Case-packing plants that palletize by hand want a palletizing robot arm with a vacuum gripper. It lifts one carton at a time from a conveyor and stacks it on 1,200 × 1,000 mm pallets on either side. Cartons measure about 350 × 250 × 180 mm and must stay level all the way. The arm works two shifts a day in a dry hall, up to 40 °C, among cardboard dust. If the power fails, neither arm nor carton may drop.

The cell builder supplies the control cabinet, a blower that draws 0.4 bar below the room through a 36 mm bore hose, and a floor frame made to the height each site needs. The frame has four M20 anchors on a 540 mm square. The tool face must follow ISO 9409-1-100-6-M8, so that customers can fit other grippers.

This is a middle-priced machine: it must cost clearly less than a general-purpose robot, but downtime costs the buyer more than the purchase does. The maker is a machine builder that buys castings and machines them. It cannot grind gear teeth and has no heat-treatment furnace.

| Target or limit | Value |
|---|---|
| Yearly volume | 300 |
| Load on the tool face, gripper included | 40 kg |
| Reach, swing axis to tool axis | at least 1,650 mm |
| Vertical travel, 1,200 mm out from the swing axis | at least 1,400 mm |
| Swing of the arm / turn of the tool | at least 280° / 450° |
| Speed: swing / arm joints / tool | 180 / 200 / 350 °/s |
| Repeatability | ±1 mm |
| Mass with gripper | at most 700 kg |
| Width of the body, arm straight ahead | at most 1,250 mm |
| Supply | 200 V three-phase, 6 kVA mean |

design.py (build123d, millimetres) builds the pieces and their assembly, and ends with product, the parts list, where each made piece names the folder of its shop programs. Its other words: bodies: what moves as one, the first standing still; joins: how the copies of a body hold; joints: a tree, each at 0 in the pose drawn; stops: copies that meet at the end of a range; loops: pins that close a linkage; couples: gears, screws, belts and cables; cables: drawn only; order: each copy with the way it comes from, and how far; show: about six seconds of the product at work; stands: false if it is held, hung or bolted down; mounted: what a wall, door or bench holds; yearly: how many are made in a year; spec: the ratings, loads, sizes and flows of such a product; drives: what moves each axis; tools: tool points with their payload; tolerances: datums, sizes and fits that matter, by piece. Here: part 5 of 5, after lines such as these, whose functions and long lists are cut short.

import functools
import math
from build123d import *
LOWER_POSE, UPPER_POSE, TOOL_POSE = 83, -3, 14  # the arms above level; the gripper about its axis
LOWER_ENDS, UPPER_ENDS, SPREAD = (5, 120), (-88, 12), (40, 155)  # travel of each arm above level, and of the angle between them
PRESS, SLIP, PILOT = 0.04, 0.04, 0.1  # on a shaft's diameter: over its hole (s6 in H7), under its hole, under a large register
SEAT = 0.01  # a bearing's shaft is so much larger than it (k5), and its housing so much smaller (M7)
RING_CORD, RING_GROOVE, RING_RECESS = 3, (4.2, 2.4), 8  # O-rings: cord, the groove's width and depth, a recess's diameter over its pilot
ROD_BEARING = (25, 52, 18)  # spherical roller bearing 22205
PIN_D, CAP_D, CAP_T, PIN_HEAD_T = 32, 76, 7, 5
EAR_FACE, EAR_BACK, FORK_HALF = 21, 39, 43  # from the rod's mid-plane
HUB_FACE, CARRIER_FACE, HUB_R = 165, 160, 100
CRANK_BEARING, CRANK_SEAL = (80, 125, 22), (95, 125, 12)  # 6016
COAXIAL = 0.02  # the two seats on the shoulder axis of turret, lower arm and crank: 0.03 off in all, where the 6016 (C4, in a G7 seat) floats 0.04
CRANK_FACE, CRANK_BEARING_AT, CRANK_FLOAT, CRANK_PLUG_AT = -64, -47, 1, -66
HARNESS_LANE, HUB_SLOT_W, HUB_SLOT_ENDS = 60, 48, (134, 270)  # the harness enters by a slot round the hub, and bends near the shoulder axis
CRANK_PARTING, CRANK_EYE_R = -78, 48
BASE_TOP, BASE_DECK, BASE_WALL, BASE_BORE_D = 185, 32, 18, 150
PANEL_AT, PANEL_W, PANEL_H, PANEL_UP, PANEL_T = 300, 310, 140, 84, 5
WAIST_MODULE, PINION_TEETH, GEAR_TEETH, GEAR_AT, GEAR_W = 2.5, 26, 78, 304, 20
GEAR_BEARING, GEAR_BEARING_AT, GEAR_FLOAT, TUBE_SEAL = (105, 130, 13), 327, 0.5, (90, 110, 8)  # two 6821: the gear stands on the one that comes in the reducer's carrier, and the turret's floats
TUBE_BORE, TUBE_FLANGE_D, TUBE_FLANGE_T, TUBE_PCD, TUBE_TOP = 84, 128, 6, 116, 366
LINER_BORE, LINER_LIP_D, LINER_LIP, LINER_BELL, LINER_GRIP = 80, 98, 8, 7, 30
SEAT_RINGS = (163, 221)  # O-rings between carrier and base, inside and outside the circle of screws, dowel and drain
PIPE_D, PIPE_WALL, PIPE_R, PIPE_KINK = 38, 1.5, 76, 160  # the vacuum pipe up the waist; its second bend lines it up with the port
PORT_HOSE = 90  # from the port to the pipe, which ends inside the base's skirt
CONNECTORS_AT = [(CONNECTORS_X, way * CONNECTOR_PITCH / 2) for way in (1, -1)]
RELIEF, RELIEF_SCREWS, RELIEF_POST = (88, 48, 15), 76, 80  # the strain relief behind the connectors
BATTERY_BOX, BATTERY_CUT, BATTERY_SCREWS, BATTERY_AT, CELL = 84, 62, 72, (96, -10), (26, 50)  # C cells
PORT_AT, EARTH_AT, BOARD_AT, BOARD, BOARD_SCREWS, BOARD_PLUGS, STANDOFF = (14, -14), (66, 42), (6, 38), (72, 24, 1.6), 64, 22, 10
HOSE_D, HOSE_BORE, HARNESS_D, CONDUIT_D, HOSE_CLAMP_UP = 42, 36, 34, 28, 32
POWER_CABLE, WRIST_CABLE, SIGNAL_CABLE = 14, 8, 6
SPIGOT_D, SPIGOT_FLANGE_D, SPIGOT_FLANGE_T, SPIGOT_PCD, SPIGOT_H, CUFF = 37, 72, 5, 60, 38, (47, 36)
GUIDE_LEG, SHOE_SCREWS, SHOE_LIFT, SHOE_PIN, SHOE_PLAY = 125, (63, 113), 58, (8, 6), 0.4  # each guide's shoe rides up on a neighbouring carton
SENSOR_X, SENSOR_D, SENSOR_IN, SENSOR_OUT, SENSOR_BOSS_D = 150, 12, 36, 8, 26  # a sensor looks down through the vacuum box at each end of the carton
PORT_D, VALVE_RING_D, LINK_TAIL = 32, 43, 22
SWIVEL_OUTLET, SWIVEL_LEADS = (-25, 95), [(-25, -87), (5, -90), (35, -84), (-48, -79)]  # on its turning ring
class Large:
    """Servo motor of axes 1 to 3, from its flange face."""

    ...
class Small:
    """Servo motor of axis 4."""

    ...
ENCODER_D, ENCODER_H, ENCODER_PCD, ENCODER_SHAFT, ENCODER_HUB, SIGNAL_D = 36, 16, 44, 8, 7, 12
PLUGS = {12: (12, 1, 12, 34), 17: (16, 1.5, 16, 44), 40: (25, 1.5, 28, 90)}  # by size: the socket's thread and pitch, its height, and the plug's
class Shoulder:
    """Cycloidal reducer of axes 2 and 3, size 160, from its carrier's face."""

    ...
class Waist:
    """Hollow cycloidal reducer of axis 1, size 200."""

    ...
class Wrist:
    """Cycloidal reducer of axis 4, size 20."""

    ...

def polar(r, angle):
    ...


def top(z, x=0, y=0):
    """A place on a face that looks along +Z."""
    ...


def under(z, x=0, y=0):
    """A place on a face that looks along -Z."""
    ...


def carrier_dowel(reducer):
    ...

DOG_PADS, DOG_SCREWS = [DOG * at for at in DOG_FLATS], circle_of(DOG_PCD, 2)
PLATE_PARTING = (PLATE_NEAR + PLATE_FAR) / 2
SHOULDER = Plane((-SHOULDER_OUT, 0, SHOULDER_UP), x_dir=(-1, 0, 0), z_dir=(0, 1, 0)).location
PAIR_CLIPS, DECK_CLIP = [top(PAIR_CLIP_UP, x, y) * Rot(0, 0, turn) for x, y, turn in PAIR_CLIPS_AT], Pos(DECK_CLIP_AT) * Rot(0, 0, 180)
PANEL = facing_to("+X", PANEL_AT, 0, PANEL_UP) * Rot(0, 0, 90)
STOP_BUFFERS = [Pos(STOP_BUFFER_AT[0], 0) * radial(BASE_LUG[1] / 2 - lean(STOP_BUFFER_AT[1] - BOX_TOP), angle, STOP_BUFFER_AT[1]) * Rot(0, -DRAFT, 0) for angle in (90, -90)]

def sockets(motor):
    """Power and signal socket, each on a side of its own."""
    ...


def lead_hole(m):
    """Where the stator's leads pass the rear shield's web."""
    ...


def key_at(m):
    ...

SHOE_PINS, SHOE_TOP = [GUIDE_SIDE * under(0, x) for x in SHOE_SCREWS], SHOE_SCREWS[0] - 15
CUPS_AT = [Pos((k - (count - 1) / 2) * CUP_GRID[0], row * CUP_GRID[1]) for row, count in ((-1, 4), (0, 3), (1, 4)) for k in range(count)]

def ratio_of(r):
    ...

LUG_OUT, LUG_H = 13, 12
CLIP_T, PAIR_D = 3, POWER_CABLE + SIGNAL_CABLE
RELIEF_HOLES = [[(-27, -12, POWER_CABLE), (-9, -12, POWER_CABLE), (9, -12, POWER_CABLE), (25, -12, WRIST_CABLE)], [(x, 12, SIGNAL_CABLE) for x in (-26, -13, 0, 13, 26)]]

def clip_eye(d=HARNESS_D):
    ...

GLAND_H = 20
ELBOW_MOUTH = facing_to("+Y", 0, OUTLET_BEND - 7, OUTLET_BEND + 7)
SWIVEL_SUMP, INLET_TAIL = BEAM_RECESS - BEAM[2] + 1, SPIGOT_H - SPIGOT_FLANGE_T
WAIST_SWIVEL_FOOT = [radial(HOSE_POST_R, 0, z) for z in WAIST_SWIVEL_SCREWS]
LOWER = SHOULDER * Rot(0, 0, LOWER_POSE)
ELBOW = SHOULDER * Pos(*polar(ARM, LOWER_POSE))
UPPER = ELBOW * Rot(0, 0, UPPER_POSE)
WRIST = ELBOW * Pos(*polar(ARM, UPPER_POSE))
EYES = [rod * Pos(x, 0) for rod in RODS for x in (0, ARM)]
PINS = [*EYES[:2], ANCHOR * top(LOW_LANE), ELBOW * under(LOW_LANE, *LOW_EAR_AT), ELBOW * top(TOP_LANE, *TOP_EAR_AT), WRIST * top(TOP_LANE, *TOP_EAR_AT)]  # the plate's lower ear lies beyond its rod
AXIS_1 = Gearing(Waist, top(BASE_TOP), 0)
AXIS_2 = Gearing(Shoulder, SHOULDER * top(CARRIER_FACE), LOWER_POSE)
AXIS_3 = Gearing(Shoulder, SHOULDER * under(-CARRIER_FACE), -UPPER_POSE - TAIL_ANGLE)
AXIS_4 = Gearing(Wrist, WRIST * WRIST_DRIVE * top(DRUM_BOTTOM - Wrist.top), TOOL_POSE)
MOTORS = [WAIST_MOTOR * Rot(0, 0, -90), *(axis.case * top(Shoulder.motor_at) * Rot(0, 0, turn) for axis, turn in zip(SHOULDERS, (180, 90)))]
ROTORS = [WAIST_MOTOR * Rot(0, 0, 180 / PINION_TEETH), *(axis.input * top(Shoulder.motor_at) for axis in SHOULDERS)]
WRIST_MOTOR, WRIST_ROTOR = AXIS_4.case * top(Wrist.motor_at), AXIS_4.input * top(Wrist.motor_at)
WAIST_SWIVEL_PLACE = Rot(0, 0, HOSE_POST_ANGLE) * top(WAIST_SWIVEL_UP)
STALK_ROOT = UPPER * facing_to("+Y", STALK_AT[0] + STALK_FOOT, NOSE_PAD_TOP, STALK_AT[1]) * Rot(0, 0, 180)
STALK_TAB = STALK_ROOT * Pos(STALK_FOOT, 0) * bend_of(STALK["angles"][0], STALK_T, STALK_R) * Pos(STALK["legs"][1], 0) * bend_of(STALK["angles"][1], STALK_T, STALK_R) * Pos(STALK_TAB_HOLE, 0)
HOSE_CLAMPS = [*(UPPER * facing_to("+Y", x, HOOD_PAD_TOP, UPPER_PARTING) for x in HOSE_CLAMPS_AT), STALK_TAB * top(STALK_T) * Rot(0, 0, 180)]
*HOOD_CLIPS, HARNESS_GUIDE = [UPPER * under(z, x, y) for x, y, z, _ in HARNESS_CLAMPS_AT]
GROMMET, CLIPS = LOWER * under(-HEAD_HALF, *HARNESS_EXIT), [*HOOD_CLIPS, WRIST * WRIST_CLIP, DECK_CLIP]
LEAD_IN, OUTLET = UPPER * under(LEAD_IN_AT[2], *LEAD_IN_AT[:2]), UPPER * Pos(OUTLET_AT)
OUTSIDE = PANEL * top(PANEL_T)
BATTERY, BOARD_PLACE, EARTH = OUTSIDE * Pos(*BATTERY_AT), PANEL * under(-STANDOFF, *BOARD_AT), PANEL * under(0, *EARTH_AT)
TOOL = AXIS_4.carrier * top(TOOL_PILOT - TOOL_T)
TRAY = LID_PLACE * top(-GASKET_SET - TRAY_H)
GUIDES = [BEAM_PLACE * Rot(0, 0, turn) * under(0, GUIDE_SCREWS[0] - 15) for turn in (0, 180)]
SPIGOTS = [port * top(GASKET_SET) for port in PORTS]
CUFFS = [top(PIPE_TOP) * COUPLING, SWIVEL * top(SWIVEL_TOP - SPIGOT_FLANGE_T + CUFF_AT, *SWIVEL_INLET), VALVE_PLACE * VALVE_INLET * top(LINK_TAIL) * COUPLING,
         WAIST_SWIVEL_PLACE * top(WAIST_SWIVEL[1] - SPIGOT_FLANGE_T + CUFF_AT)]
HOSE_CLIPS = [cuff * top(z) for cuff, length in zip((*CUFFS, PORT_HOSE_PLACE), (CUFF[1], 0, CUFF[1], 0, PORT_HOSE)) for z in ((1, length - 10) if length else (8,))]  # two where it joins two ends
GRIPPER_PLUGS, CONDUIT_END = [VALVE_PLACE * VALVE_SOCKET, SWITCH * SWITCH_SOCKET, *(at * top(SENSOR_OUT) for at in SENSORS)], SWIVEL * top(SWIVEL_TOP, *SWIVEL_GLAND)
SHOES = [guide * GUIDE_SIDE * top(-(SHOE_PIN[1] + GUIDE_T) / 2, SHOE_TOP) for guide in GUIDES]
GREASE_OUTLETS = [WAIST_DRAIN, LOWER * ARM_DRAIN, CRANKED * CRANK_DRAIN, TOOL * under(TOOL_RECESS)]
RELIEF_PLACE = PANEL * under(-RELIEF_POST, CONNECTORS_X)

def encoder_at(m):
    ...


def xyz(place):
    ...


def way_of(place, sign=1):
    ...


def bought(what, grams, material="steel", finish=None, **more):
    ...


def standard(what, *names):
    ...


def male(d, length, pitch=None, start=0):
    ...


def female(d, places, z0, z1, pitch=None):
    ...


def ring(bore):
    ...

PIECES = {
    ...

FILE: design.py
    "Board post": bought("hexagon spacer M3 x 10, male and female", 2, "brass", threads=male(3, PANEL_T) + female(3, [Pos()], STANDOFF, STANDOFF - 7)),
    "Suction cup": bought("bellows suction cup 80, its M16 x 1.5 fitting with a self-closing flow valve", 60, "silicone", "black rubber", threads=male(16, 9, 1.5, 9)),
    "Release valve": bought(f"3/2 vacuum solenoid valve DN {PORT_D} with non-return flap, 24 V 18 W, sucking without power", 850, "aluminium", "black paint"),
    "Valve O-ring": ring(VALVE_RING_D - RING_CORD), "Bonded seal": bought("bonded seal washer M8, 8.7 x 14 x 1", 1, finish="zinc steel"),
    "Vacuum switch": bought("vacuum switch 24 V, M10 x 1", 40, "PA6", "black plastic", threads=male(10, 8, 1)),
    "Carton sensor": bought("photoelectric proximity sensor M12 x 1 with background suppression, set to 36 mm, 24 V", 25, "brass", "nickel", threads=male(SENSOR_D, SENSOR_IN + SENSOR_OUT, 1, SENSOR_OUT)),
    "Sensor nut": bought("thin lock nut M12 x 1", 4, "brass", "nickel", threads=female(SENSOR_D, [Pos()], 0, 4, 1)),
    "Inner seat O-ring": ring(SEAT_RINGS[0] - RING_CORD), "Outer seat O-ring": ring(SEAT_RINGS[1] - RING_CORD),
    "Carton": bought("filled carton 350 x 250 x 180", 5000, "card", "#a98457 paint", prop=True),
    **standard("ISO7089 M6", "Earth washer"), **standard("ISO4032 M6", "Earth nut"), **standard("ISO2338 8x16", "Flange dowel", "Carrier dowel"), **standard("ISO2338 8x32", "Union pin"),
    **standard("ISO4032 M5", "Port nut"), **standard("ISO4032 M8", "Hose clamp nut"), **standard("ISO7380 M6x16", "Cup ring screw"),
    **standard("ISO10642 M6x20", "Ear pin screw, thread lock", "Anchor pin screw, thread lock", "Dog screw, thread lock"),
    **standard("ISO10642 M8x25", "Cap screw, thread lock"), **standard("ISO10642 M8x40", "Pinion screw, thread lock"),
    **{name: {"bought": f"ISO4762 {size}", "finish": "blackened steel"} for size, names in {  # all of class 12.9
        "M3x6": ["Board screw", "Encoder screw"], "M3x8": ["Wrist motor cap screw", "Encoder hub screw, thread lock"], "M4x8": ["Connector screw"], "M4x10": ["Battery lid screw", "Motor cap screw"],
        "M4x12": ["Battery holder screw"], "M4x30": ["Wrist input screw, thread lock"], "M5x25": ["Port screw", "Strain relief screw"], "M6x12": ["Valve screw, thread sealant"],
        "M6x16": ["Plate screw", "Earth screw", "Cable tube screw", "Stalk screw, thread lock", "Hose post screw, thread lock", "Swivel screw, thread lock", "Wrist motor screw"], "M6x20": ["Centre gear screw, thread lock"],
        "M6x25": ["Wrist case screw", "Union screw"], "M6x40": ["Tray screw"], "M8x16": ["Arm cover screw", "Clip screw", "Guide screw, thread lock"], "M8x20": ["Gripper screw"],
        "M8x25": ["Post screw", "Stop screw, thread lock", "Wrist carrier screw, thread lock"], "M8x40": ["Shoulder input screw, thread lock"], "M8x55": ["Vacuum box screw"],
        "M10x30": ["Motor screw"], "M12x65": ["Shoulder case screw"], "M12x90": ["Shoulder carrier screw"], "M12x100": ["Waist case screw", "Waist carrier screw"],
    }.items() for name in names},
}

# ================================================================ the product: bodies, joins, joints and order
BODIES, JOINS, JOINTS, COUPLES = {"base": []}, [], [], []
UP, DOWN, NEAR, FAR, FRONT, REAR = [0, 0, 1], [0, 0, -1], [0, -1, 0], [0, 1, 0], [-1, 0, 0], [1, 0, 0]


def several(name, count, k=1):
    """The k-th set of so many copies."""
    return [f"{name}-{(k - 1) * count + n + 1}" for n in range(count)]


def put(body, copies, way=None, travel=60):
    """A step of the order; the copies move with that body, or each with its own."""
    copies = [copies] if isinstance(copies, str) else copies
    for copy, owner in zip(copies, [body] * len(copies) if isinstance(body, str) else body or []):
        BODIES.setdefault(owner, []).append(copy)
    return {"put": copies, **({"from": way, "travel": travel} if way else {})}


def press(body, copy, seat, way, travel=40):
    JOINS.append([copy, seat, "press"])
    return put(body, copy, way, travel)


def put_bearing(name, k, bodies, shaft, housing, way, travel=40, parts=("inner ring", "outer ring")):
    """With no shaft or no housing named, that ring slides on its seat."""
    copies = [f"{name} {part}-{k}" for part in parts]
    JOINS.extend([copy, seat, "press"] for copy, seat in zip(copies, (shaft, housing)) if seat)
    return put(bodies, copies, way, travel)


def group(name, steps, way, travel):
    return [{"group": name, "steps": steps}, {"put": [f"@{name}"], "from": way, "travel": travel}]


def hinge(name, on, moves, place, sign=1, **more):
    JOINTS.append({"name": name, "type": "hinge", "on": on, "moves": moves, "at": xyz(place), "axis": way_of(place, sign), **more})


def reducer(joint, name, k, axis, housing, output, sign):
    """The copies of a reducer and their bodies. Its crankshafts turn on the carrier, and its discs on the eccentrics."""
    r = axis.size
    case, seal_ring, carrier, *discs = (f"{name} reducer {part}-{k}" for part in ("case", "seal", "carrier", "first disc", "second disc"))
    cranks = several(f"{name} reducer crankshaft", r.cranks, k)
    crank_bodies, disc_bodies = [f"{joint} crankshaft {n + 1}" for n in range(r.cranks)], [f"{joint} disc {n}" for n in (1, 2)]
    for copy, body, place in zip(cranks, crank_bodies, axis.cranks):
        hinge(body, output, body, place * top(r.disc_at))
        COUPLES.append({"follows": body, "drive": "centre gear" if r is Waist else f"{joint} rotor", "ratio": -r.pins / ratio_of(r), "between": [copy, f"{name} reducer input gear-{k}"], "unit": True})
    for copy, body, way in zip(discs, disc_bodies, (1, -1)):  # a disc rides on all its eccentrics, and is hinged to the first
        hinge(body, crank_bodies[0], body, axis.cranks[0] * top(r.disc_at + r.disc_t / 2 + (way < 0) * r.disc_t, way * r.throw))
        COUPLES.append({"follows": body, "drive": joint, "ratio": sign * r.pins, "between": [copy, case], "unit": True})
    return [housing, housing, output, *disc_bodies, *crank_bodies], [case, seal_ring, carrier, *discs, *cranks]


def o_rings(name, k, axis, housing, output):
    """Both O-rings are stretched into their grooves."""
    return [put(housing, f"{name} case O-ring-{k}", way_of(axis.case), 30), put(output, f"{name} carrier O-ring-{k}", way_of(axis.case, -1), 10)]


def input_drive(joint, name, k, axis, body, sign):
    COUPLES.append({"follows": body, "drive": joint, "ratio": sign * ratio_of(axis.size), "between": [f"{name} reducer input gear-{k}", f"{name} reducer crankshaft-{k * axis.size.cranks}"], "unit": True})


def motor(joint, name, k, number, m, place, turned_to, body, gear):
    """A motor is built on the bench, takes its gear, goes onto its pilot, and is plugged in."""
    spin, out, front, sides = f"{joint} rotor", way_of(place), way_of(place, -1), [way_of(place * at) for at in sockets(m)]
    shield, rear, shaft, power, signal = f"{name} front shield-{k}", f"{name} rear shield-{k}", f"{name} shaft-{k}", f"{name} power socket-{k}", f"Encoder socket-{number}"
    hinge(spin, body, spin, place * top(m.stack_at))
    JOINS.extend([[f"{name} power plug-{k}", power, "press"], [f"Encoder plug-{number}", signal, "press"]])  # their coupling nuts hold the plugs
    JOINS.append([f"{name} circlip-{k}", shield, "snap"])
    steps = [put(body, shield), put_bearing(f"{name} front bearing", k, [spin, body], shaft, shield, out, 70), put(body, f"{name} circlip-{k}", out, 40),
             *group(spin, [put(spin, shaft), press(spin, f"{name} rotor-{k}", shaft, out, 200), put_bearing(f"{name} rear bearing", k, [spin, body], shaft, None, out, 70)], out, 100),
             press(body, f"{name} seal-{k}", shield, front),  # until now a tube through the seal's bore backs the inner ring
             put(body, [f"{name} stator-{k}", f"{name} winding-{k}"], out, 220), put(body, f"{name} wave washer-{k}", out, 80), put(body, rear, out, 100),
             put(body, several(f"{name} tie screw", 4, k), out, m.tie_l + 20), put(body, f"{name} O-ring-{k}", front, 50),
             put([body, spin], [f"{name} brake-{k}", f"{name} brake disc-{k}"], out), put(body, several(f"{name} brake screw", 3, k), out),
             put([body, body, spin], [f"Encoder {part}-{number}" for part in ("case", "board", "disc")], out, 30), put([body, body, spin], [*several("Encoder screw", 2, number), f"Encoder hub screw, thread lock-{number}"], out, 30),
             put(body, power, sides[0], 20), put(body, signal, sides[1], 20), put(body, f"{name} cap-{k}", out), put(body, several(f"{name} cap screw", 4, k), out),
             press(spin, f"{name} key-{k}", shaft, way_of(turned_to * key_at(m)), 12), *(put(spin, copy, front) for copy in gear)]  # the key is only tapped in
    return [*group(f"{joint} motor", steps, out, 120), put(body, several(f"{name} screw", 4, k), out, 250), put(body, f"{name} power plug-{k}", sides[0], 30), put(body, f"Encoder plug-{number}", sides[1], 20)]


def rod(name, k, body, ends):
    """A rod with the bearings, circlips and seals of both its eyes; ends: the body and pin that each eye turns on."""
    steps = [put(body, name)]
    for n, (other, pin) in zip((2 * k - 1, 2 * k), ends):
        JOINS.append([f"Circlip-{n}", name, "snap"])
        steps += [put_bearing("Rod bearing", n, [other, body], pin, name, FAR), put(body, f"Circlip-{n}", FAR, 20),
                  press(body, f"Small rod seal-{n}", name, NEAR), press(body, f"Large rod seal-{n}", name, FAR)]
    return steps


def pivot(n, body, pin, seat, sleeve_copy):
    """A rod's pin from one side, and its sleeve, cap and screw from the other."""
    back, out = way_of(PINS[n - 1], -1), way_of(PINS[n - 1])
    if n == 3:  # the anchor pin slides through the cheek, and a draw bolt in its end thread pulls it into the bearing
        steps = [put(body, pin, back, 130), put(body, several("Anchor pin screw, thread lock", 2), back, 30)]
    else:
        steps = [press(body, pin, seat, back, 130)]
    if n > 3:
        steps.append(put(body, several("Ear pin screw, thread lock", 3, n - 3), back, 30))
    if n > 2:
        rings, lift = [sleeve_copy, f"Thrust washer-{n - 2}", f"Pivot cap-{n}"], EAR_FACE - ROD_BEARING[2] / 2 - 1
        paths = [[[v * off for v in out], [-CAP_D, 0, 0]] for off in (lift, lift, 2)]  # from the front, past the crank's heel
        steps += [{**put(body, copy), "path": path} if n == 3 else put(body, copy, out, 20) for copy, path in zip(rings, paths)]
    else:
        steps = [put(body, f"Fork thrust washer-{n}", REAR, 100), *steps, press(body, sleeve_copy, seat, out), put(body, f"Pivot cap-{n}", out, 20)]
    return [*steps, put(body, f"Cap screw, thread lock-{n}", out, 30)]


def tapered_pair(name, first, shaft_body, body, housing, setting_ring):
    """Two tapered roller bearings, back to back, the ring that sets them, and their seals. A mandrel keeps cones and ring in line until the shaft pushes it out."""
    near, far = ([put_bearing(f"{name} bearing", k, [shaft_body, body], None, housing, way, 50, ("cone", "cup")), press(body, f"{name} seal-{k}", housing, way)]
                 for k, way in ((first, NEAR), (first + 1, FAR)))
    return [*near, put(shaft_body, setting_ring, FAR, 100), *far]


def shaft_end(name, body, n):
    """The sleeve slides in the far ear's bush, so that the nut clamps the cones and their rings without drawing the fork together."""
    return [put(body, f"{name} sleeve-1", FAR, 60), put(body, f"{name} lock nut-1", FAR, 30), put(body, f"{name} cap-1", FAR, 30), put(body, f"Cap screw, thread lock-{n}", FAR, 30)]


def cuff(copy, body, tail, way, *clips):
    JOINS.extend([f"Hose clip-{n}", copy, "clamp"] for n in clips)
    return [press(body, copy, tail, way), put(body, [f"Hose clip-{n}" for n in clips], way, PORT_HOSE + 5 if copy == "Port hose-1" else 40)]


def carrier_pin(k, body, link, way):
    """The dowel that clocks a link on its reducer."""
    return press(body, f"Carrier dowel-{k}", link, way, 20)


def outlet_plug(k, body):
    return put(body, f"Grease plug-{k}", way_of(GREASE_OUTLETS[k - 1]), 20)


def shoulder_drive(joint, k, axis, output, link):
    """The dowel goes in through the cheek's bore. The second reducer's screws are tightened after a swing of the crank has centred it."""
    out = way_of(axis.case)
    input_drive(joint, "Shoulder", k, axis, f"{joint} rotor", -1)
    return [carrier_pin(k + 1, output, link, out),
            *group(f"{joint} reducer", [put(*reducer(joint, "Shoulder", k, axis, "turret", output, -1)), *o_rings("Shoulder", k, axis, "turret", output)], out, 120),
            put(output, several("Shoulder carrier screw", 9, k), out, 130), put("turret", f"Motor flange-{k}", out), put("turret", several("Shoulder case screw", 12, k), out, 130),
            put("turret", f"Grease nipple-{k + 1}", out, 20),
            *motor(joint, "Motor", k + 1, k + 1, Large, MOTORS[k], ROTORS[k], "turret", [f"Shoulder reducer input gear-{k}", f"Shoulder input screw, thread lock-{k}"])]


hinge("waist", "base", "turret", AXIS_1.case * top(Waist.seat), range=[-160, 160])  # the buffers stand 4 beyond each end
# The controller, and beyond it the dog's buffers, keep the angle between the arms within SPREAD, so axes 2 and 3 reach their ends only with the other following
FOLD = SPREAD[0] - (180 - LOWER_POSE + UPPER_POSE)
SHOULDER_RANGE, ELBOW_RANGE = [LOWER_POSE - end for end in LOWER_ENDS[::-1]], [end - UPPER_POSE for end in UPPER_ENDS]
hinge("shoulder", "turret", "lower arm", SHOULDER, -1, range=SHOULDER_RANGE, after={"elbow": FOLD - SHOULDER_RANGE[0]})
hinge("elbow", "turret", "crank", SHOULDER * top(CRANK_PARTING), range=ELBOW_RANGE, after={"shoulder": FOLD - ELBOW_RANGE[0]})
hinge("elbow pivot", "lower arm", "upper arm", ELBOW)
hinge("drive rod pivot", "crank", "drive rod", EYES[0])
hinge("plate pivot", "upper arm", "elbow plate", ELBOW * top(PLATE_PARTING))
hinge("lower rod pivot", "turret", "lower rod", EYES[2])
hinge("upper rod pivot", "elbow plate", "upper rod", EYES[4])
hinge("wrist pivot", "upper arm", "wrist", WRIST)
hinge("flange", "wrist", "tool", AXIS_4.case * top(Wrist.top), range=[-270, 270])  # hose and conduit end on the rotary union's fixed ring
JOINTS.extend({"name": f"shoe {k}", "type": "slide", "on": "tool", "moves": f"shoe {k}", "at": xyz(guide * SHOE_PINS[0]), "axis": UP, "range": [0, SHOE_LIFT], "holds_by": "load"} for k, guide in enumerate(GUIDES, 1))
hinge("centre gear", "turret", "centre gear", top(GEAR_BEARING_AT))
input_drive("waist", "Waist", 1, AXIS_1, "centre gear", -1)
input_drive("flange", "Wrist", 1, AXIS_4, "flange rotor", 1)
COUPLES.append({"follows": "waist rotor", "drive": "centre gear", "ratio": -GEAR_TEETH / PINION_TEETH, "between": ["Waist pinion-1", "Centre gear-1"]})
waist_bodies, waist_copies = reducer("waist", "Waist", 1, AXIS_1, "turret", "base", -1)
waist_bodies, waist_copies = [*waist_bodies, "centre gear", "base"], [*waist_copies, "Waist reducer bearing inner ring-1", "Waist reducer bearing outer ring-1"]
JOINS.append(["Port hose-1", "Vacuum pipe-1", "press"])

# Hose and cables are drawn in, and the reducers greased, between these steps
ORDER = [
    put("base", "Base-1"), carrier_pin(1, "base", "Base-1", UP), outlet_plug(1, "base"), *(put("base", f"Buffer-{k}", way_of(at), 20) for k, at in enumerate(STOP_BUFFERS, 1)),
    *group("waist reducer", [put(waist_bodies, waist_copies), *o_rings("Waist", 1, AXIS_1, "turret", "base"), put("base", ["Inner seat O-ring-1", "Outer seat O-ring-1"], DOWN, 10),
                             put("base", "Cable tube-1", DOWN, 200), put("base", several("Cable tube screw", 4), DOWN, 30)], UP, 100),
    put("base", several("Waist carrier screw", 12), UP, 140),
    *group("centre gear", [put("centre gear", "Waist reducer input gear-1"), put("centre gear", "Centre gear-1", UP), put("centre gear", several("Centre gear screw, thread lock", 6), UP),
                           put_bearing("Gear bearing", 1, ["centre gear", "turret"], "Waist reducer input gear-1", None, UP)], UP, 120),
    *group("turret", [put("turret", "Turret-1"), put("turret", "Stop pin-1", DOWN), put("turret", "Stop screw, thread lock-1", UP, 40)], UP, 140),
    put("turret", several("Waist case screw", len(Waist.case_angles)), UP, 120),
    press("turret", "Cable tube seal-1", "Turret-1", UP, 30), press("base", "Cable liner-1", "Cable tube-1", UP, 210),

    put("turret", ["Crush buffer-1", "Crank crush buffer-1", "Grease nipple-1", "Hose post-1", "Harness clip-4"], UP, 20), put("turret", "Crush buffer-2", REAR, 20), put("turret", "Crush buffer-3", FRONT, 20),
    put("turret", [*several("Hose post screw, thread lock", 2), "Clip screw-4"], UP, 30),
    put(["turret", "base"], ["Waist swivel housing-1", "Waist swivel stem-1"], UP), put("turret", several("Swivel screw, thread lock", 2), way_of(WAIST_SWIVEL_PLACE * WAIST_SWIVEL_FOOT[0]), 20),
    *cuff("Hose cuff-1", "base", "Waist swivel stem-1", DOWN, 1, 2), *cuff("Hose cuff-4", "turret", "Waist swivel housing-1", UP, 6),
    press("base", "Vacuum pipe-1", "Hose cuff-1", DOWN, 480),  # through the open underside, with the base on its assembly stand
    *motor("waist", "Motor", 1, 1, Large, MOTORS[0], ROTORS[0], "turret", ["Waist pinion-1", "Pinion washer-1", "Pinion screw, thread lock-1"]),
    put("turret", several("Cable clip", 3), UP, 20), put("turret", several("Clip screw", 7)[4:], UP, 30),
    *group("lower arm", [
        put("lower arm", "Lower arm-1"), outlet_plug(2, "lower arm"),
        put("lower arm", "Dog-1", NEAR), put("lower arm", several("Dog screw, thread lock", 2), NEAR), *(put("lower arm", f"Crush buffer-{k}", way_of(LOWER * at), 20) for k, at in enumerate(DOG_PADS, 4)),
        put_bearing("Crank bearing", 1, ["crank", "lower arm"], "Crank-1", None, NEAR), press("lower arm", "Crank seal-1", "Lower arm-1", NEAR),
        *group("crank", [put("crank", "Crank-1"), put("crank", "Crank plug-1", FAR), outlet_plug(3, "crank")], NEAR, 60),
        *tapered_pair("Elbow", 3, "upper arm", "lower arm", "Lower arm-1", "Elbow setting ring-1"),
        press("lower arm", "Harness grommet-1", "Lower arm-1", NEAR),  # it is closed round the harness first, and its lip holds it too
        put("lower arm", "Arm cover-1", NEAR, 20), put("lower arm", several("Arm cover screw", 4), NEAR, 30)], UP, 400),
    *shoulder_drive("shoulder", 1, AXIS_2, "lower arm", "Lower arm-1"),
    *shoulder_drive("elbow", 2, AXIS_3, "crank", "Crank-1"),
    put("upper arm", "Elbow spacer-1", NEAR, 30),
    *group("elbow plate", [
        put("elbow plate", "Elbow plate-1"), *tapered_pair("Elbow", 1, "upper arm", "elbow plate", "Elbow plate-1", "Plate setting ring-1"),
        *group("upper rod", rod("Upper levelling rod-1", 3, "upper rod", [("elbow plate", "Ear pin-2"), ("wrist", "Ear pin-3")]), FAR, 60),
        *pivot(5, "elbow plate", "Ear pin-2", "Elbow plate-1", "Ear sleeve-3")], NEAR, 120),
    *group("lower rod", rod("Lower levelling rod-1", 2, "lower rod", [("turret", "Anchor pin-1"), ("elbow plate", "Ear pin-1")]), FRONT, 150),
    *pivot(3, "turret", "Anchor pin-1", "Turret-1", "Ear sleeve-1"),
    *pivot(4, "elbow plate", "Ear pin-1", "Elbow plate-1", "Ear sleeve-2"),
    *group("upper arm", [
        put("upper arm", "Upper arm-1"), press("upper arm", "Elbow bush-1", "Upper arm-1", FAR), put("upper arm", "Conduit elbow gland-1", FAR, 20),
        *tapered_pair("Wrist", 1, "wrist", "upper arm", "Upper arm-1", "Wrist setting ring-1"),
        put("upper arm", ["Hose clamp-1", "Hose clamp-2", "Hose stalk-1"], way_of(STALK_ROOT), 30), put("upper arm", several("Stalk screw, thread lock", 2), way_of(STALK_ROOT), 30),
        put("upper arm", "Hose clamp-3", way_of(STALK_TAB), 30), put("upper arm", "Hose clamp nut-1", way_of(STALK_TAB, -1), 20)], UP, 320),
    press("upper arm", "Elbow shaft-1", "Upper arm-1", NEAR, 360), *shaft_end("Elbow", "upper arm", 7),
    put("upper arm", ["Cup ring-1", "Cable gland-1", *several("Harness clip", 2), "Harness guide-1"], NEAR, 80), put("upper arm", [*several("Cup ring screw", 4), *several("Clip screw", 2), "Clip screw-8"], NEAR, 30),
    *group("drive rod", rod("Drive rod-1", 1, "drive rod", [("crank", "Fork pin-1"), ("upper arm", "Fork pin-2")]), REAR, 150),
    *pivot(1, "crank", "Fork pin-1", "Crank-1", "Fork sleeve-1"),
    *pivot(2, "upper arm", "Fork pin-2", "Upper arm-1", "Fork sleeve-2"),
    *group("wrist", [
        put("wrist", "Wrist housing-1"), press("wrist", "Wrist bush-1", "Wrist housing-1", FAR), put("wrist", "Grease nipple-4", FAR, 20), press("wrist", "Union pin-1", "Wrist housing-1", DOWN),
        *group("flange reducer", [put(*reducer("flange", "Wrist", 1, AXIS_4, "wrist", "tool", 1)), *o_rings("Wrist", 1, AXIS_4, "wrist", "tool")], DOWN, 70),
        put("wrist", several("Wrist case screw", 8), DOWN), *group("tool flange", [put("tool", "Tool flange-1"), carrier_pin(4, "tool", "Tool flange-1", UP), outlet_plug(4, "tool")], DOWN, 60),
        put("tool", several("Wrist carrier screw, thread lock", 6), DOWN)], FRONT, 220),
    press("wrist", "Wrist shaft-1", "Wrist housing-1", NEAR, 160), *shaft_end("Wrist", "wrist", 8),
    *pivot(6, "wrist", "Ear pin-3", "Wrist housing-1", "Ear sleeve-4"),
    put("wrist", "Harness clip-3", way_of(CLIPS[2]), 20), put("wrist", "Clip screw-3", way_of(CLIPS[2]), 30),
    *motor("flange", "Wrist motor", 1, 4, Small, WRIST_MOTOR, WRIST_ROTOR, "wrist", ["Wrist reducer input gear-1", "Wrist input screw, thread lock-1"]),
    *group("connector plate", [
        put("base", "Connector plate-1"), put("base", "Spigot gasket-1", REAR, 20), put("base", "Spigot gasket-2", FRONT, 20),
        put("base", ["Harness connector-1", "Signal connector-1", "Battery holder-1", "Hose spigot-1", "Earth washer-1"], REAR),
        put("base", ["Hose spigot-2", "Earth lug-1", *several("Board post", 2), *several("Strain relief post", 2)], FRONT, 20),
        put("base", [*several("Connector screw", 8), *several("Battery holder screw", 4), *several("Port screw", 4), "Earth screw-1", *several("Cell", 4)], REAR),
        put("base", [*several("Port nut", 4), "Earth nut-1", "Battery board-1"], FRONT), put("base", several("Board screw", 2), FRONT, 20), *cuff("Port hose-1", "base", "Hose spigot-2", FRONT, 7, 8),
        put("base", "Strain relief-1", FRONT, 20), put("base", several("Strain relief screw", 2), FRONT, 30),
        put("base", "Battery lid-1", REAR, 20), put("base", several("Battery lid screw", 2), REAR, 20)], REAR, 100),
    put("base", several("Plate screw", 8), REAR, 30),
    press("tool", "Flange dowel-1", "Tool flange-1", DOWN, 20),
    *group("gripper beam", [
        put("tool", "Gripper beam-1"), put("tool", [*several("Gripper post", 4), *several("Side guide", 2)], DOWN, 20),
        put("tool", several("Post screw", 4), UP, 30), put("tool", several("Guide screw, thread lock", 4), DOWN, 30),
        *(step for k, shoe in enumerate(SHOES, 1) for step in (put(f"shoe {k}", f"Guide shoe-{k}", way_of(shoe, -1), 40), put("tool", several("Shoe screw, thread lock", 2, k), way_of(shoe, -1), 20))),
        put(["wrist", "tool"], ["Rotary union fixed ring-1", "Rotary union turning ring-1"], UP), put("tool", several("Union screw", 4), DOWN, 30),
        put("wrist", "Conduit gland-1", UP, 20), *cuff("Hose cuff-2", "wrist", "Rotary union fixed ring-1", UP, 3)], DOWN, 120),
    put("tool", several("Gripper screw", 6), DOWN, 40),
    *group("vacuum box", [  # built and leak-tested on the bench
        put("tool", "Vacuum tray-1"), put("tool", "Tray gasket-1", UP, 20), put("tool", "Vacuum lid-1", UP, 20), put("tool", several("Tray screw", 8), DOWN),
        put("tool", "Valve O-ring-1", UP, 20), put("tool", ["Release valve-1", "Vacuum switch-1"], UP, 20), put("tool", several("Valve screw, thread sealant", 2), UP),
        put("tool", several("Carton sensor", 2), UP), put("tool", several("Sensor nut", 2), UP, 30),
        *cuff("Hose cuff-3", "tool", "Release valve-1", UP, 4, 5), put("tool", several("Suction cup", len(CUPS_AT)), DOWN, 30)], DOWN, 220),
    put("tool", several("Bonded seal", 4), DOWN, 40), put("tool", several("Vacuum box screw", 4), DOWN, 90),
    *(press("tool", f"Gripper plug-{k}", unit, way_of(at), 12) for k, (unit, at) in enumerate(zip(("Release valve-1", "Vacuum switch-1", *several("Carton sensor", 2)), GRIPPER_PLUGS), 1)),  # held by their coupling nuts
    put("tool", "Carton-1", DOWN),
]

# ================================================================ the product: hoses and cables
# Rails, all from the control cabinet, whose two-channel stop circuit drops the servo contactors and the brakes:
#   servo power, 200 V three-phase, 15 A rated and 40 A peak for each of axes 1 to 3, 4 A and 10 A for axis 4: one amplifier a motor -> harness connector ->
#     power cable (4 x 4 mm2, good for 19 A in this bundle at 40 C; for axis 4, 4 x 1 mm2 in the arm harness) -> power plug -> winding
#   brakes, 90 V DC, 0.35 A each, 0.1 A for axis 4: the cabinet's brake outputs -> two more cores of each power cable -> power plug -> brake coil
#   encoders, 5 V, 0.3 A each, with serial data: the amplifiers' encoder inputs -> signal connector -> shielded encoder cable -> encoder plug -> encoder board
#   encoder back-up, 6 V, 1 mA: four C cells -> battery board (fuse, diode, resistor) -> signal connector -> two more cores of each encoder cable; the cells are changed with the cabinet on
#   gripper, 24 V, 1 A: the cabinet's output and input -> signal connector -> arm harness -> conduit -> the rotary union's slip ring -> release valve, vacuum switch and
#     both carton sensors (six cores); a carton counts as held only while the switch has vacuum and both sensors see it drawn up to the cups
#   earth: harness connector -> earth lug and screw on the plate; the fourth core of each power cable -> its socket's shell -> the motor's frame and its link
#   vacuum: the cell's blower, which runs on through a stop -> port on the connector plate -> pipe -> waist swivel -> hose -> rotary union -> release valve -> vacuum tray -> cups
# All cables through the waist are greased torsion cables for 360 degrees a metre. Each twists over half a metre or more, from the base's strain relief to its clip on the turret.
def via(body, frame, point, heading):
    """A point of a cable and its heading there, given in a frame."""
    at = (frame * Pos(*point)).position
    return [body, [round(v, 1) for v in at], [round(v, 3) + 0 for v in ((frame * Pos(Vector(point) + Vector(heading))).position - at).normalized()]]


def cable(d, finish, *through):
    return {"d": d, "finish": finish, "through": list(through)}


HERE, AHEAD, INTO, OUT_OF = Pos(), (1, 0, 0), (0, 0, -1), (0, 0, 1)
CONNECTOR_BACKS = [OUTSIDE * under(-14, *at) for at in CONNECTORS_AT]
SLEEVE_END = 14
HARNESS_END = CLIPS[2] * Pos(clip_eye()) * Rot(90, 180, 0) * Pos(SLEEVE_END, 0)  # X ahead, Y up
LANE_R = (PIPE_D + LINER_BORE) / 4  # the cables rise round the pipe


def up_the_waist(r, angle=0):
    """A lane of the liner."""
    return [via("base", HERE, (*polar(r, angle), BASE_TOP), OUT_OF), via("turret", HERE, (*polar(r, angle), TUBE_TOP), OUT_OF)]


def plugged(body, place, d):
    return via(body, place, (0, 0, PLUGS[d][3]), INTO)


def waist_cable(signal, hole, below, lane, *onward):
    """From a harness connector through a hole of the strain relief, up a lane of the waist, and on."""
    x, y, d = RELIEF_HOLES[signal][hole]
    return cable(d, "#d9681e rubber" if d == POWER_CABLE else "black rubber", via("base", CONNECTOR_BACKS[signal], (x, 0, 0), OUT_OF), *(via("base", RELIEF_PLACE, (x, y, z), OUT_OF) for z in (0, RELIEF[2])),
                 *(via("base", HERE, *point) for point in below), *up_the_waist(LANE_R, *lane), *onward)


def to_motor(k, signal, *way):
    """Through its clip on the turret to the power plug or the encoder plug of a large motor."""
    _, y, z = clip_eye(PAIR_D)
    return [via("turret", PAIR_CLIPS[k], (0, y, z + (POWER_CABLE if signal else -SIGNAL_CABLE) / 2), FRONT if k == 1 else AHEAD),
            *(via("turret", HERE, *point) for point in way), plugged("turret", MOTORS[k] * sockets(Large)[signal], SIGNAL_D if signal else Large.power_d)]


def into_harness(y, z):
    return via("turret", DECK_CLIP * Pos(clip_eye()), (-SLEEVE_END, y, z), AHEAD)


def round_the_post(way, start):
    """A carton sensor's lead passes outside a post of the gripper, under the beam."""
    return [((way * start, -80, -30), (way, 0.1, 0)), ((way * SENSOR_X, -24, -21), (0, 1, 0))]


def motor_leads(body, m, place):
    """Winding and brake to the power socket, and encoder to its socket."""
    gap, inside, (power, signal) = (m.register + m.brake_d) / 4, m.side / 2 - 8, sockets(m)
    rise = (m.stack_at + m.stack + m.coil_h, m.socket_at - inside + lead_hole(m).position.X)
    phases = [cable(m.lead, f"{colour} plastic", *(via(body, place * lead_hole(m), (0, k * m.lead, z), OUT_OF) for z in rise), via(body, place * power, (0, k * m.lead, -8), OUT_OF))
              for k, colour in ((-1, "red"), (0, "white"), (1, "black"))]
    coil = [cable(1.2, "blue plastic", *(via(body, place, (x, y, m.socket_at + m.lead + 0.6), AHEAD) for x in (m.brake_d / 2 - 1, inside))) for y in (-0.7, 0.7)]
    return [*phases, *coil, cable(m.tie / 3, "grey plastic", via(body, place, (0, ENCODER_D / 2, encoder_at(m) + 10), FAR),
                                  via(body, place, (0, gap - 1, encoder_at(m) - 1), INTO), via(body, place * signal, (0, 0, -8), OUT_OF))]


CABLES = [
    # The hose turns with the turret. From the swivel to the hood 1.39 m of it hang free, bowed to the far side; the arm needs 1.25 with its tail at the highest.
    cable(HOSE_D, "#5b7a6e plastic", via("turret", CUFFS[3], (0, 0, CUFF[1]), OUT_OF),
          via("turret", HERE, (26, 56, 798), (0, 0.54, 0.84)), via("lower arm", HERE, (6, 196, 1092), (-0.09, 0.12, 1)),
          via("upper arm", HERE, (68, 140, 1347), (-0.11, -0.5, 0.86)), via("upper arm", HERE, (-101, 22, 1481), (-0.92, -0.33, 0.21)),
          *(via("upper arm", clamp, (0, 0, HOSE_CLAMP_UP), AHEAD) for clamp in HOSE_CLAMPS[:2]), via("upper arm", UPPER, (365, 194, -18), AHEAD),
          via("upper arm", HOSE_CLAMPS[2], (0, 0, HOSE_CLAMP_UP), AHEAD), via("upper arm", UPPER, (715, 336, -36), (1, 0.02, -0.18)),
          via("wrist", WRIST, (192, 90, -110), (0.1, -1, -0.1)), via("wrist", CUFFS[1], (0, 0, CUFF[1]), INTO)),
    # From its clip on the turret to the grommet the harness has 0.78 m; it needs 0.77 with the lower arm right back, and bows inside the arm as this goes forward.
    # As the forearm goes down, the harness bends at the wrist (R 100 at the least) and slides 35 mm back through its guide, into the bow behind it.
    cable(HARNESS_D, "#8d9092 rubber", into_harness(0, 0), via("turret", DECK_CLIP * Pos(clip_eye()), (SLEEVE_END, 0, 0), AHEAD),
          via("turret", HERE, (-190, HARNESS_LANE, 422), (-0.92, 0, 0.39)), via("lower arm", HERE, (-274, HARNESS_LANE, 524), (-0.28, 0, 0.96)),
          via("lower arm", HERE, (-288, HARNESS_LANE, 905), UP), via("lower arm", HERE, (-287, 27, 985), (0, -1, 1)), *(via("lower arm", GROMMET, (0, 0, z), OUT_OF) for z in (-9, 12)),
          via("lower arm", HERE, (-223, -195, 1045), (0.7, -0.56, 0.44)), via("lower arm", HERE, (-179, -269, 1161), (-0.2, -0.36, 0.91)),
          via("upper arm", HERE, (-231, -280, 1246), (-0.73, 0.18, 0.65)), via("upper arm", HERE, (-319, -237, 1290), (-0.84, 0.5, 0.19)),
          *(via("upper arm", clip, clip_eye(), AHEAD) for clip in CLIPS[:2]),
          via("upper arm", UPPER, (380, -30, -188), (1, -0.03, 0.25)), via("upper arm", HARNESS_GUIDE, clip_eye(), AHEAD),
          via("wrist", WRIST, (78, 6, -83), (1, -0.12, 0)), *(via("wrist", HARNESS_END, (x, 0, 0), AHEAD) for x in (-2 * SLEEVE_END, 0))),
    cable(CONDUIT_D, "#26282a plastic", via("upper arm", OUTLET * ELBOW_MOUTH, (0, 0, GLAND_H), OUT_OF), via("upper arm", UPPER, (630, 225, 91), (0, 1, 0)),
          via("upper arm", UPPER, (750, 349, 91), AHEAD), via("wrist", WRIST, (220, 70, 90), (0.12, -1, 0)), via("wrist", CONDUIT_END, (0, 0, GLAND_H), INTO)),
    # Power and encoder cable of each large motor; then those of axis 4 and the gripper's lead, which go on in the harness
    waist_cable(0, 2, [((100, -60, 110), (-1, 0.5, 0.3))], (-50,), *to_motor(0, 0, ((170, -165, 400), (1, 0.3, 0)), ((285, -50, 480), (0.1, 0.6, 0.8)))),
    waist_cable(1, 2, [((90, -70, 85), (-1, 0.5, 0.3))], (-75,), *to_motor(0, 1, ((170, -140, 425), (1, 0.5, 0)), ((235, 130, 450), (-0.3, 1, 0.3)), ((160, 250, 530), (-1, 0, 0.2)))),
    waist_cable(0, 0, [((10, -90, 60), (-0.7, 0.7, -0.1)), ((-30, 20, 95), (0, 0.6, 0.8))], (110,), *to_motor(1, 0, ((15, 219, 364), (0.62, 0.78, 0)), ((100, 353, 449), (0.08, 0.83, 0.56)))),
    waist_cable(1, 4, [((90, 0, 36), (-0.6, 0.8, 0)), ((25, 45, 100), (-0.3, 0, 1))], (80,), *to_motor(1, 1, ((10, 221, 394), (0.3, 0.95, 0)), ((-116, 417, 376), (-0.7, 0.7, 0.1)))),
    waist_cable(0, 1, [((60, -85, 105), (-1, 0.4, 0.3))], (-105,), *to_motor(2, 0, ((-2, -290, 370), (-0.2, -0.9, -0.4)), ((-110, -420, 300), (-0.75, -0.65, 0)))),
    waist_cable(1, 1, [((40, -85, 85), (-1, 0.4, 0.3))], (-135,), *to_motor(2, 1, ((0, -260, 420), (0, -1, 0.1)), ((-35, -450, 520), (-0.2, -0.7, 0.6)))),
    waist_cable(0, 3, [((30, -35, 70), (-1, 0.3, 0.1))], (172,), into_harness(0, -4)),
    waist_cable(1, 3, [((30, -30, 50), (-1, 0.3, 0.1))], (143,), into_harness(-10, 2)),
    waist_cable(1, 0, [((15, -73, 86), (-0.78, 0.52, 0.35))], (204,), into_harness(10, 2)),
    # From the harness to the wrist motor, and through the forearm and the conduit to the gripper
    cable(WRIST_CABLE, "black rubber", via("wrist", HARNESS_END, (0, -4, 7), AHEAD), via("wrist", WRIST, (240, 26, -74), (0.8, 0.5, 0.2)), via("wrist", WRIST, (282, 62, -34), (0, 0.4, 1)),
          plugged("wrist", WRIST_MOTOR * sockets(Small)[0], Small.power_d)),
    cable(SIGNAL_CABLE, "black rubber", via("wrist", HARNESS_END, (0, 7, 7), AHEAD), via("wrist", WRIST, (189, 42, -72), (0, 1, 0)), via("wrist", WRIST, (189, 102, -72), (0, 1, 0)),
          via("wrist", WRIST, (172, 128, -90), (-0.9, 0, -1)), via("wrist", WRIST, (155, 102, -109), (0, -1, 0)), plugged("wrist", WRIST_MOTOR * sockets(Small)[1], SIGNAL_D)),
    cable(6, "black rubber", via("upper arm", LEAD_IN, (-70, 22, 76), (1, -0.1, 0.3)), via("upper arm", LEAD_IN, (-8, 4, 104), (1, -0.3, 0)), via("upper arm", LEAD_IN, (20, -8, 72), (-0.2, -0.1, -1)),
          *(via("upper arm", LEAD_IN, (0, 0, z), INTO) for z in (GLAND_H, -10)), via("upper arm", UPPER, (630, 13, -6), (1, 0.2, 0.1)),
          *(via("upper arm", OUTLET, (0, 0, z), OUT_OF) for z in (-34, 7)), *(via("upper arm", OUTLET * ELBOW_MOUTH, (0, 0, z), OUT_OF) for z in (7, GLAND_H))),
    *(cable(5, "black rubber", via("tool", TOOL, (*at, SWIVEL_SUMP), INTO), *(via("tool", TOOL, *point) for point in way), plugged("tool", place, SIGNAL_D))
      for at, place, way in zip(SWIVEL_LEADS, GRIPPER_PLUGS, ([], [], round_the_post(1, 58), round_the_post(-1, 71)))),
    *(lead for place in MOTORS for lead in motor_leads("turret", Large, place)),
    *motor_leads("wrist", Small, WRIST_MOTOR),
    cable(3, "red plastic", via("base", BATTERY, (-BATTERY_CUT / 2, 22, -36), FRONT), via("base", BOARD_PLACE, (BOARD_PLUGS, 0, BOARD[2] + 7), INTO)),
    cable(3, "red plastic", via("base", BOARD_PLACE, (-BOARD_PLUGS, 0, BOARD[2] + 7), OUT_OF), via("base", CONNECTOR_BACKS[1], (34, -12, 0), INTO)),
    cable(4, "#6fae2f plastic", via("base", CONNECTOR_BACKS[0], (34, -10, 0), OUT_OF), via("base", PANEL, (8, 36, -52), AHEAD), via("base", EARTH, (LUG_OUT, 0, LUG_H), INTO)),
]


def dowelled(reducer, face, way=1, *seats):
    """A carrier's seat: its dowel hole, and any seat in line with it, is placed from the face and the pilot."""
    x, y, _ = carrier_dowel(reducer).position
    pilot = [reducer.carrier_d / 2, 0, face + 2 * way]
    return {"general": "ISO 2768-mK", "datums": [[reducer.carrier_d / 2 - 2, 0, face], pilot],
            "features": [{"at": pilot, "size": "H7", "position": COAXIAL if seats else 0.05}, {"at": [x, y, face - 4 * way], "size": "H7", "position": 0.05}, *seats]}


def crank_seat(d, size):
    return {"at": [d / 2, 0, CRANK_BEARING_AT + CRANK_BEARING[2] / 2], "size": size, "position": COAXIAL}


def cheek_seats():
    """The near reducer's seat is placed from the far one."""
    seat = CARRIER_FACE + Shoulder.seat
    faces, bores = ([xyz(SHOULDER * top(way * z, r)) for way in (1, -1)] for z, r in ((seat, Shoulder.flange_d / 2 - 3), (seat - 15, Shoulder.case_d / 2)))
    return {"general": "ISO 2768-mK", "datums": [faces[0], bores[0]], "features": [*({"at": at, "size": "H7", "position": COAXIAL} for at in bores), {"at": faces[1], "place": 0.05}]}


product = {
    "name": "Four-axis parallel-link palletizing robot arm, 40 kg, with vacuum gripper",
    "yearly": 300,
    "pieces": PIECES,
    "bodies": BODIES,
    "joins": JOINS,
    "joints": JOINTS,
    "loops": [{"between": between, "at": xyz(eye), "axis": FAR} for between, eye in zip((["drive rod", "upper arm"], ["lower rod", "elbow plate"], ["upper rod", "wrist"]), EYES[1::2])],
    "stops": [{"joint": f"shoe {k}", "at": at, "between": [f"Guide shoe-{k}", pin]} for k in (1, 2) for at, pin in zip((0, SHOE_LIFT), several("Shoe screw, thread lock", 2, k))],
    "couples": COUPLES,
    "drives": [
        {"joint": "waist", "by": ["Motor stator-1", "Motor rotor-1"], "rated": 1300, "peak": 2500, "speed": 180, "brake": True},
        {"joint": "shoulder", "by": ["Motor stator-2", "Motor rotor-2"], "rated": 1400, "peak": 3500, "speed": 200, "brake": True},
        {"joint": "elbow", "by": ["Motor stator-3", "Motor rotor-3"], "rated": 1400, "peak": 3500, "speed": 200, "brake": True},
        {"joint": "flange", "by": ["Wrist motor stator-1", "Wrist motor rotor-1"], "rated": 95, "peak": 200, "speed": 350, "brake": True},
    ],
    "tools": [{"on": "Tool flange-1", "at": xyz(TOOL), "payload_kg": 40}],
    "tolerances": {"Base": dowelled(Waist, BASE_TOP), "Turret": cheek_seats(), "Lower arm": dowelled(Shoulder, CARRIER_FACE, 1, crank_seat(CRANK_BEARING[1] + SLIP, "JS7")),
                   "Crank": dowelled(Shoulder, -CARRIER_FACE, -1, crank_seat(CRANK_BEARING[0] + SEAT, "js6"))},
    "cables": CABLES,
    "order": ORDER,
    "show": [
        {"move": {"shoulder": 12, "elbow": -22}, "seconds": 0.9},
        {"move": {"shoulder": 0, "elbow": 4}, "seconds": 0.7},
        {"move": {"waist": 110, "flange": -110, "shoulder": 8}, "seconds": 1.3},
        {"move": {"shoulder": 38, "elbow": -42}, "seconds": 1.0},
        {"move": {"shoulder": 5, "elbow": 0}, "seconds": 0.8},
        {"move": {"waist": -55, "flange": 55}, "seconds": 1.4},
        {"move": {"waist": 0, "flange": 0, "shoulder": 0}, "seconds": 0.8},
    ],
    "stands": False,
    "mounted": ["Base-1"],  # by four M20 anchors, which belong to the site
    "spec": {"grams": 635000, "volts": 200, "watts": 6000, "mates": [["Tool flange-1", "PCD 100"]],  # 620 kg and the gripper; 6 kVA from the cabinet
             "flows": [{"of": "air", "bar": 0.4, "in": xyz(TRAY * CUPS_AT[0] * top(2)), "out": xyz(CUFFS[1] * top(20)), "bore": 6},  # 0.4 bar below the room
                       {"of": "air", "bar": 0.4, "in": xyz(CUFFS[3] * top(20)), "out": xyz(SPIGOTS[0] * top(SPIGOT_H - 4)), "bore": 25}]},
}
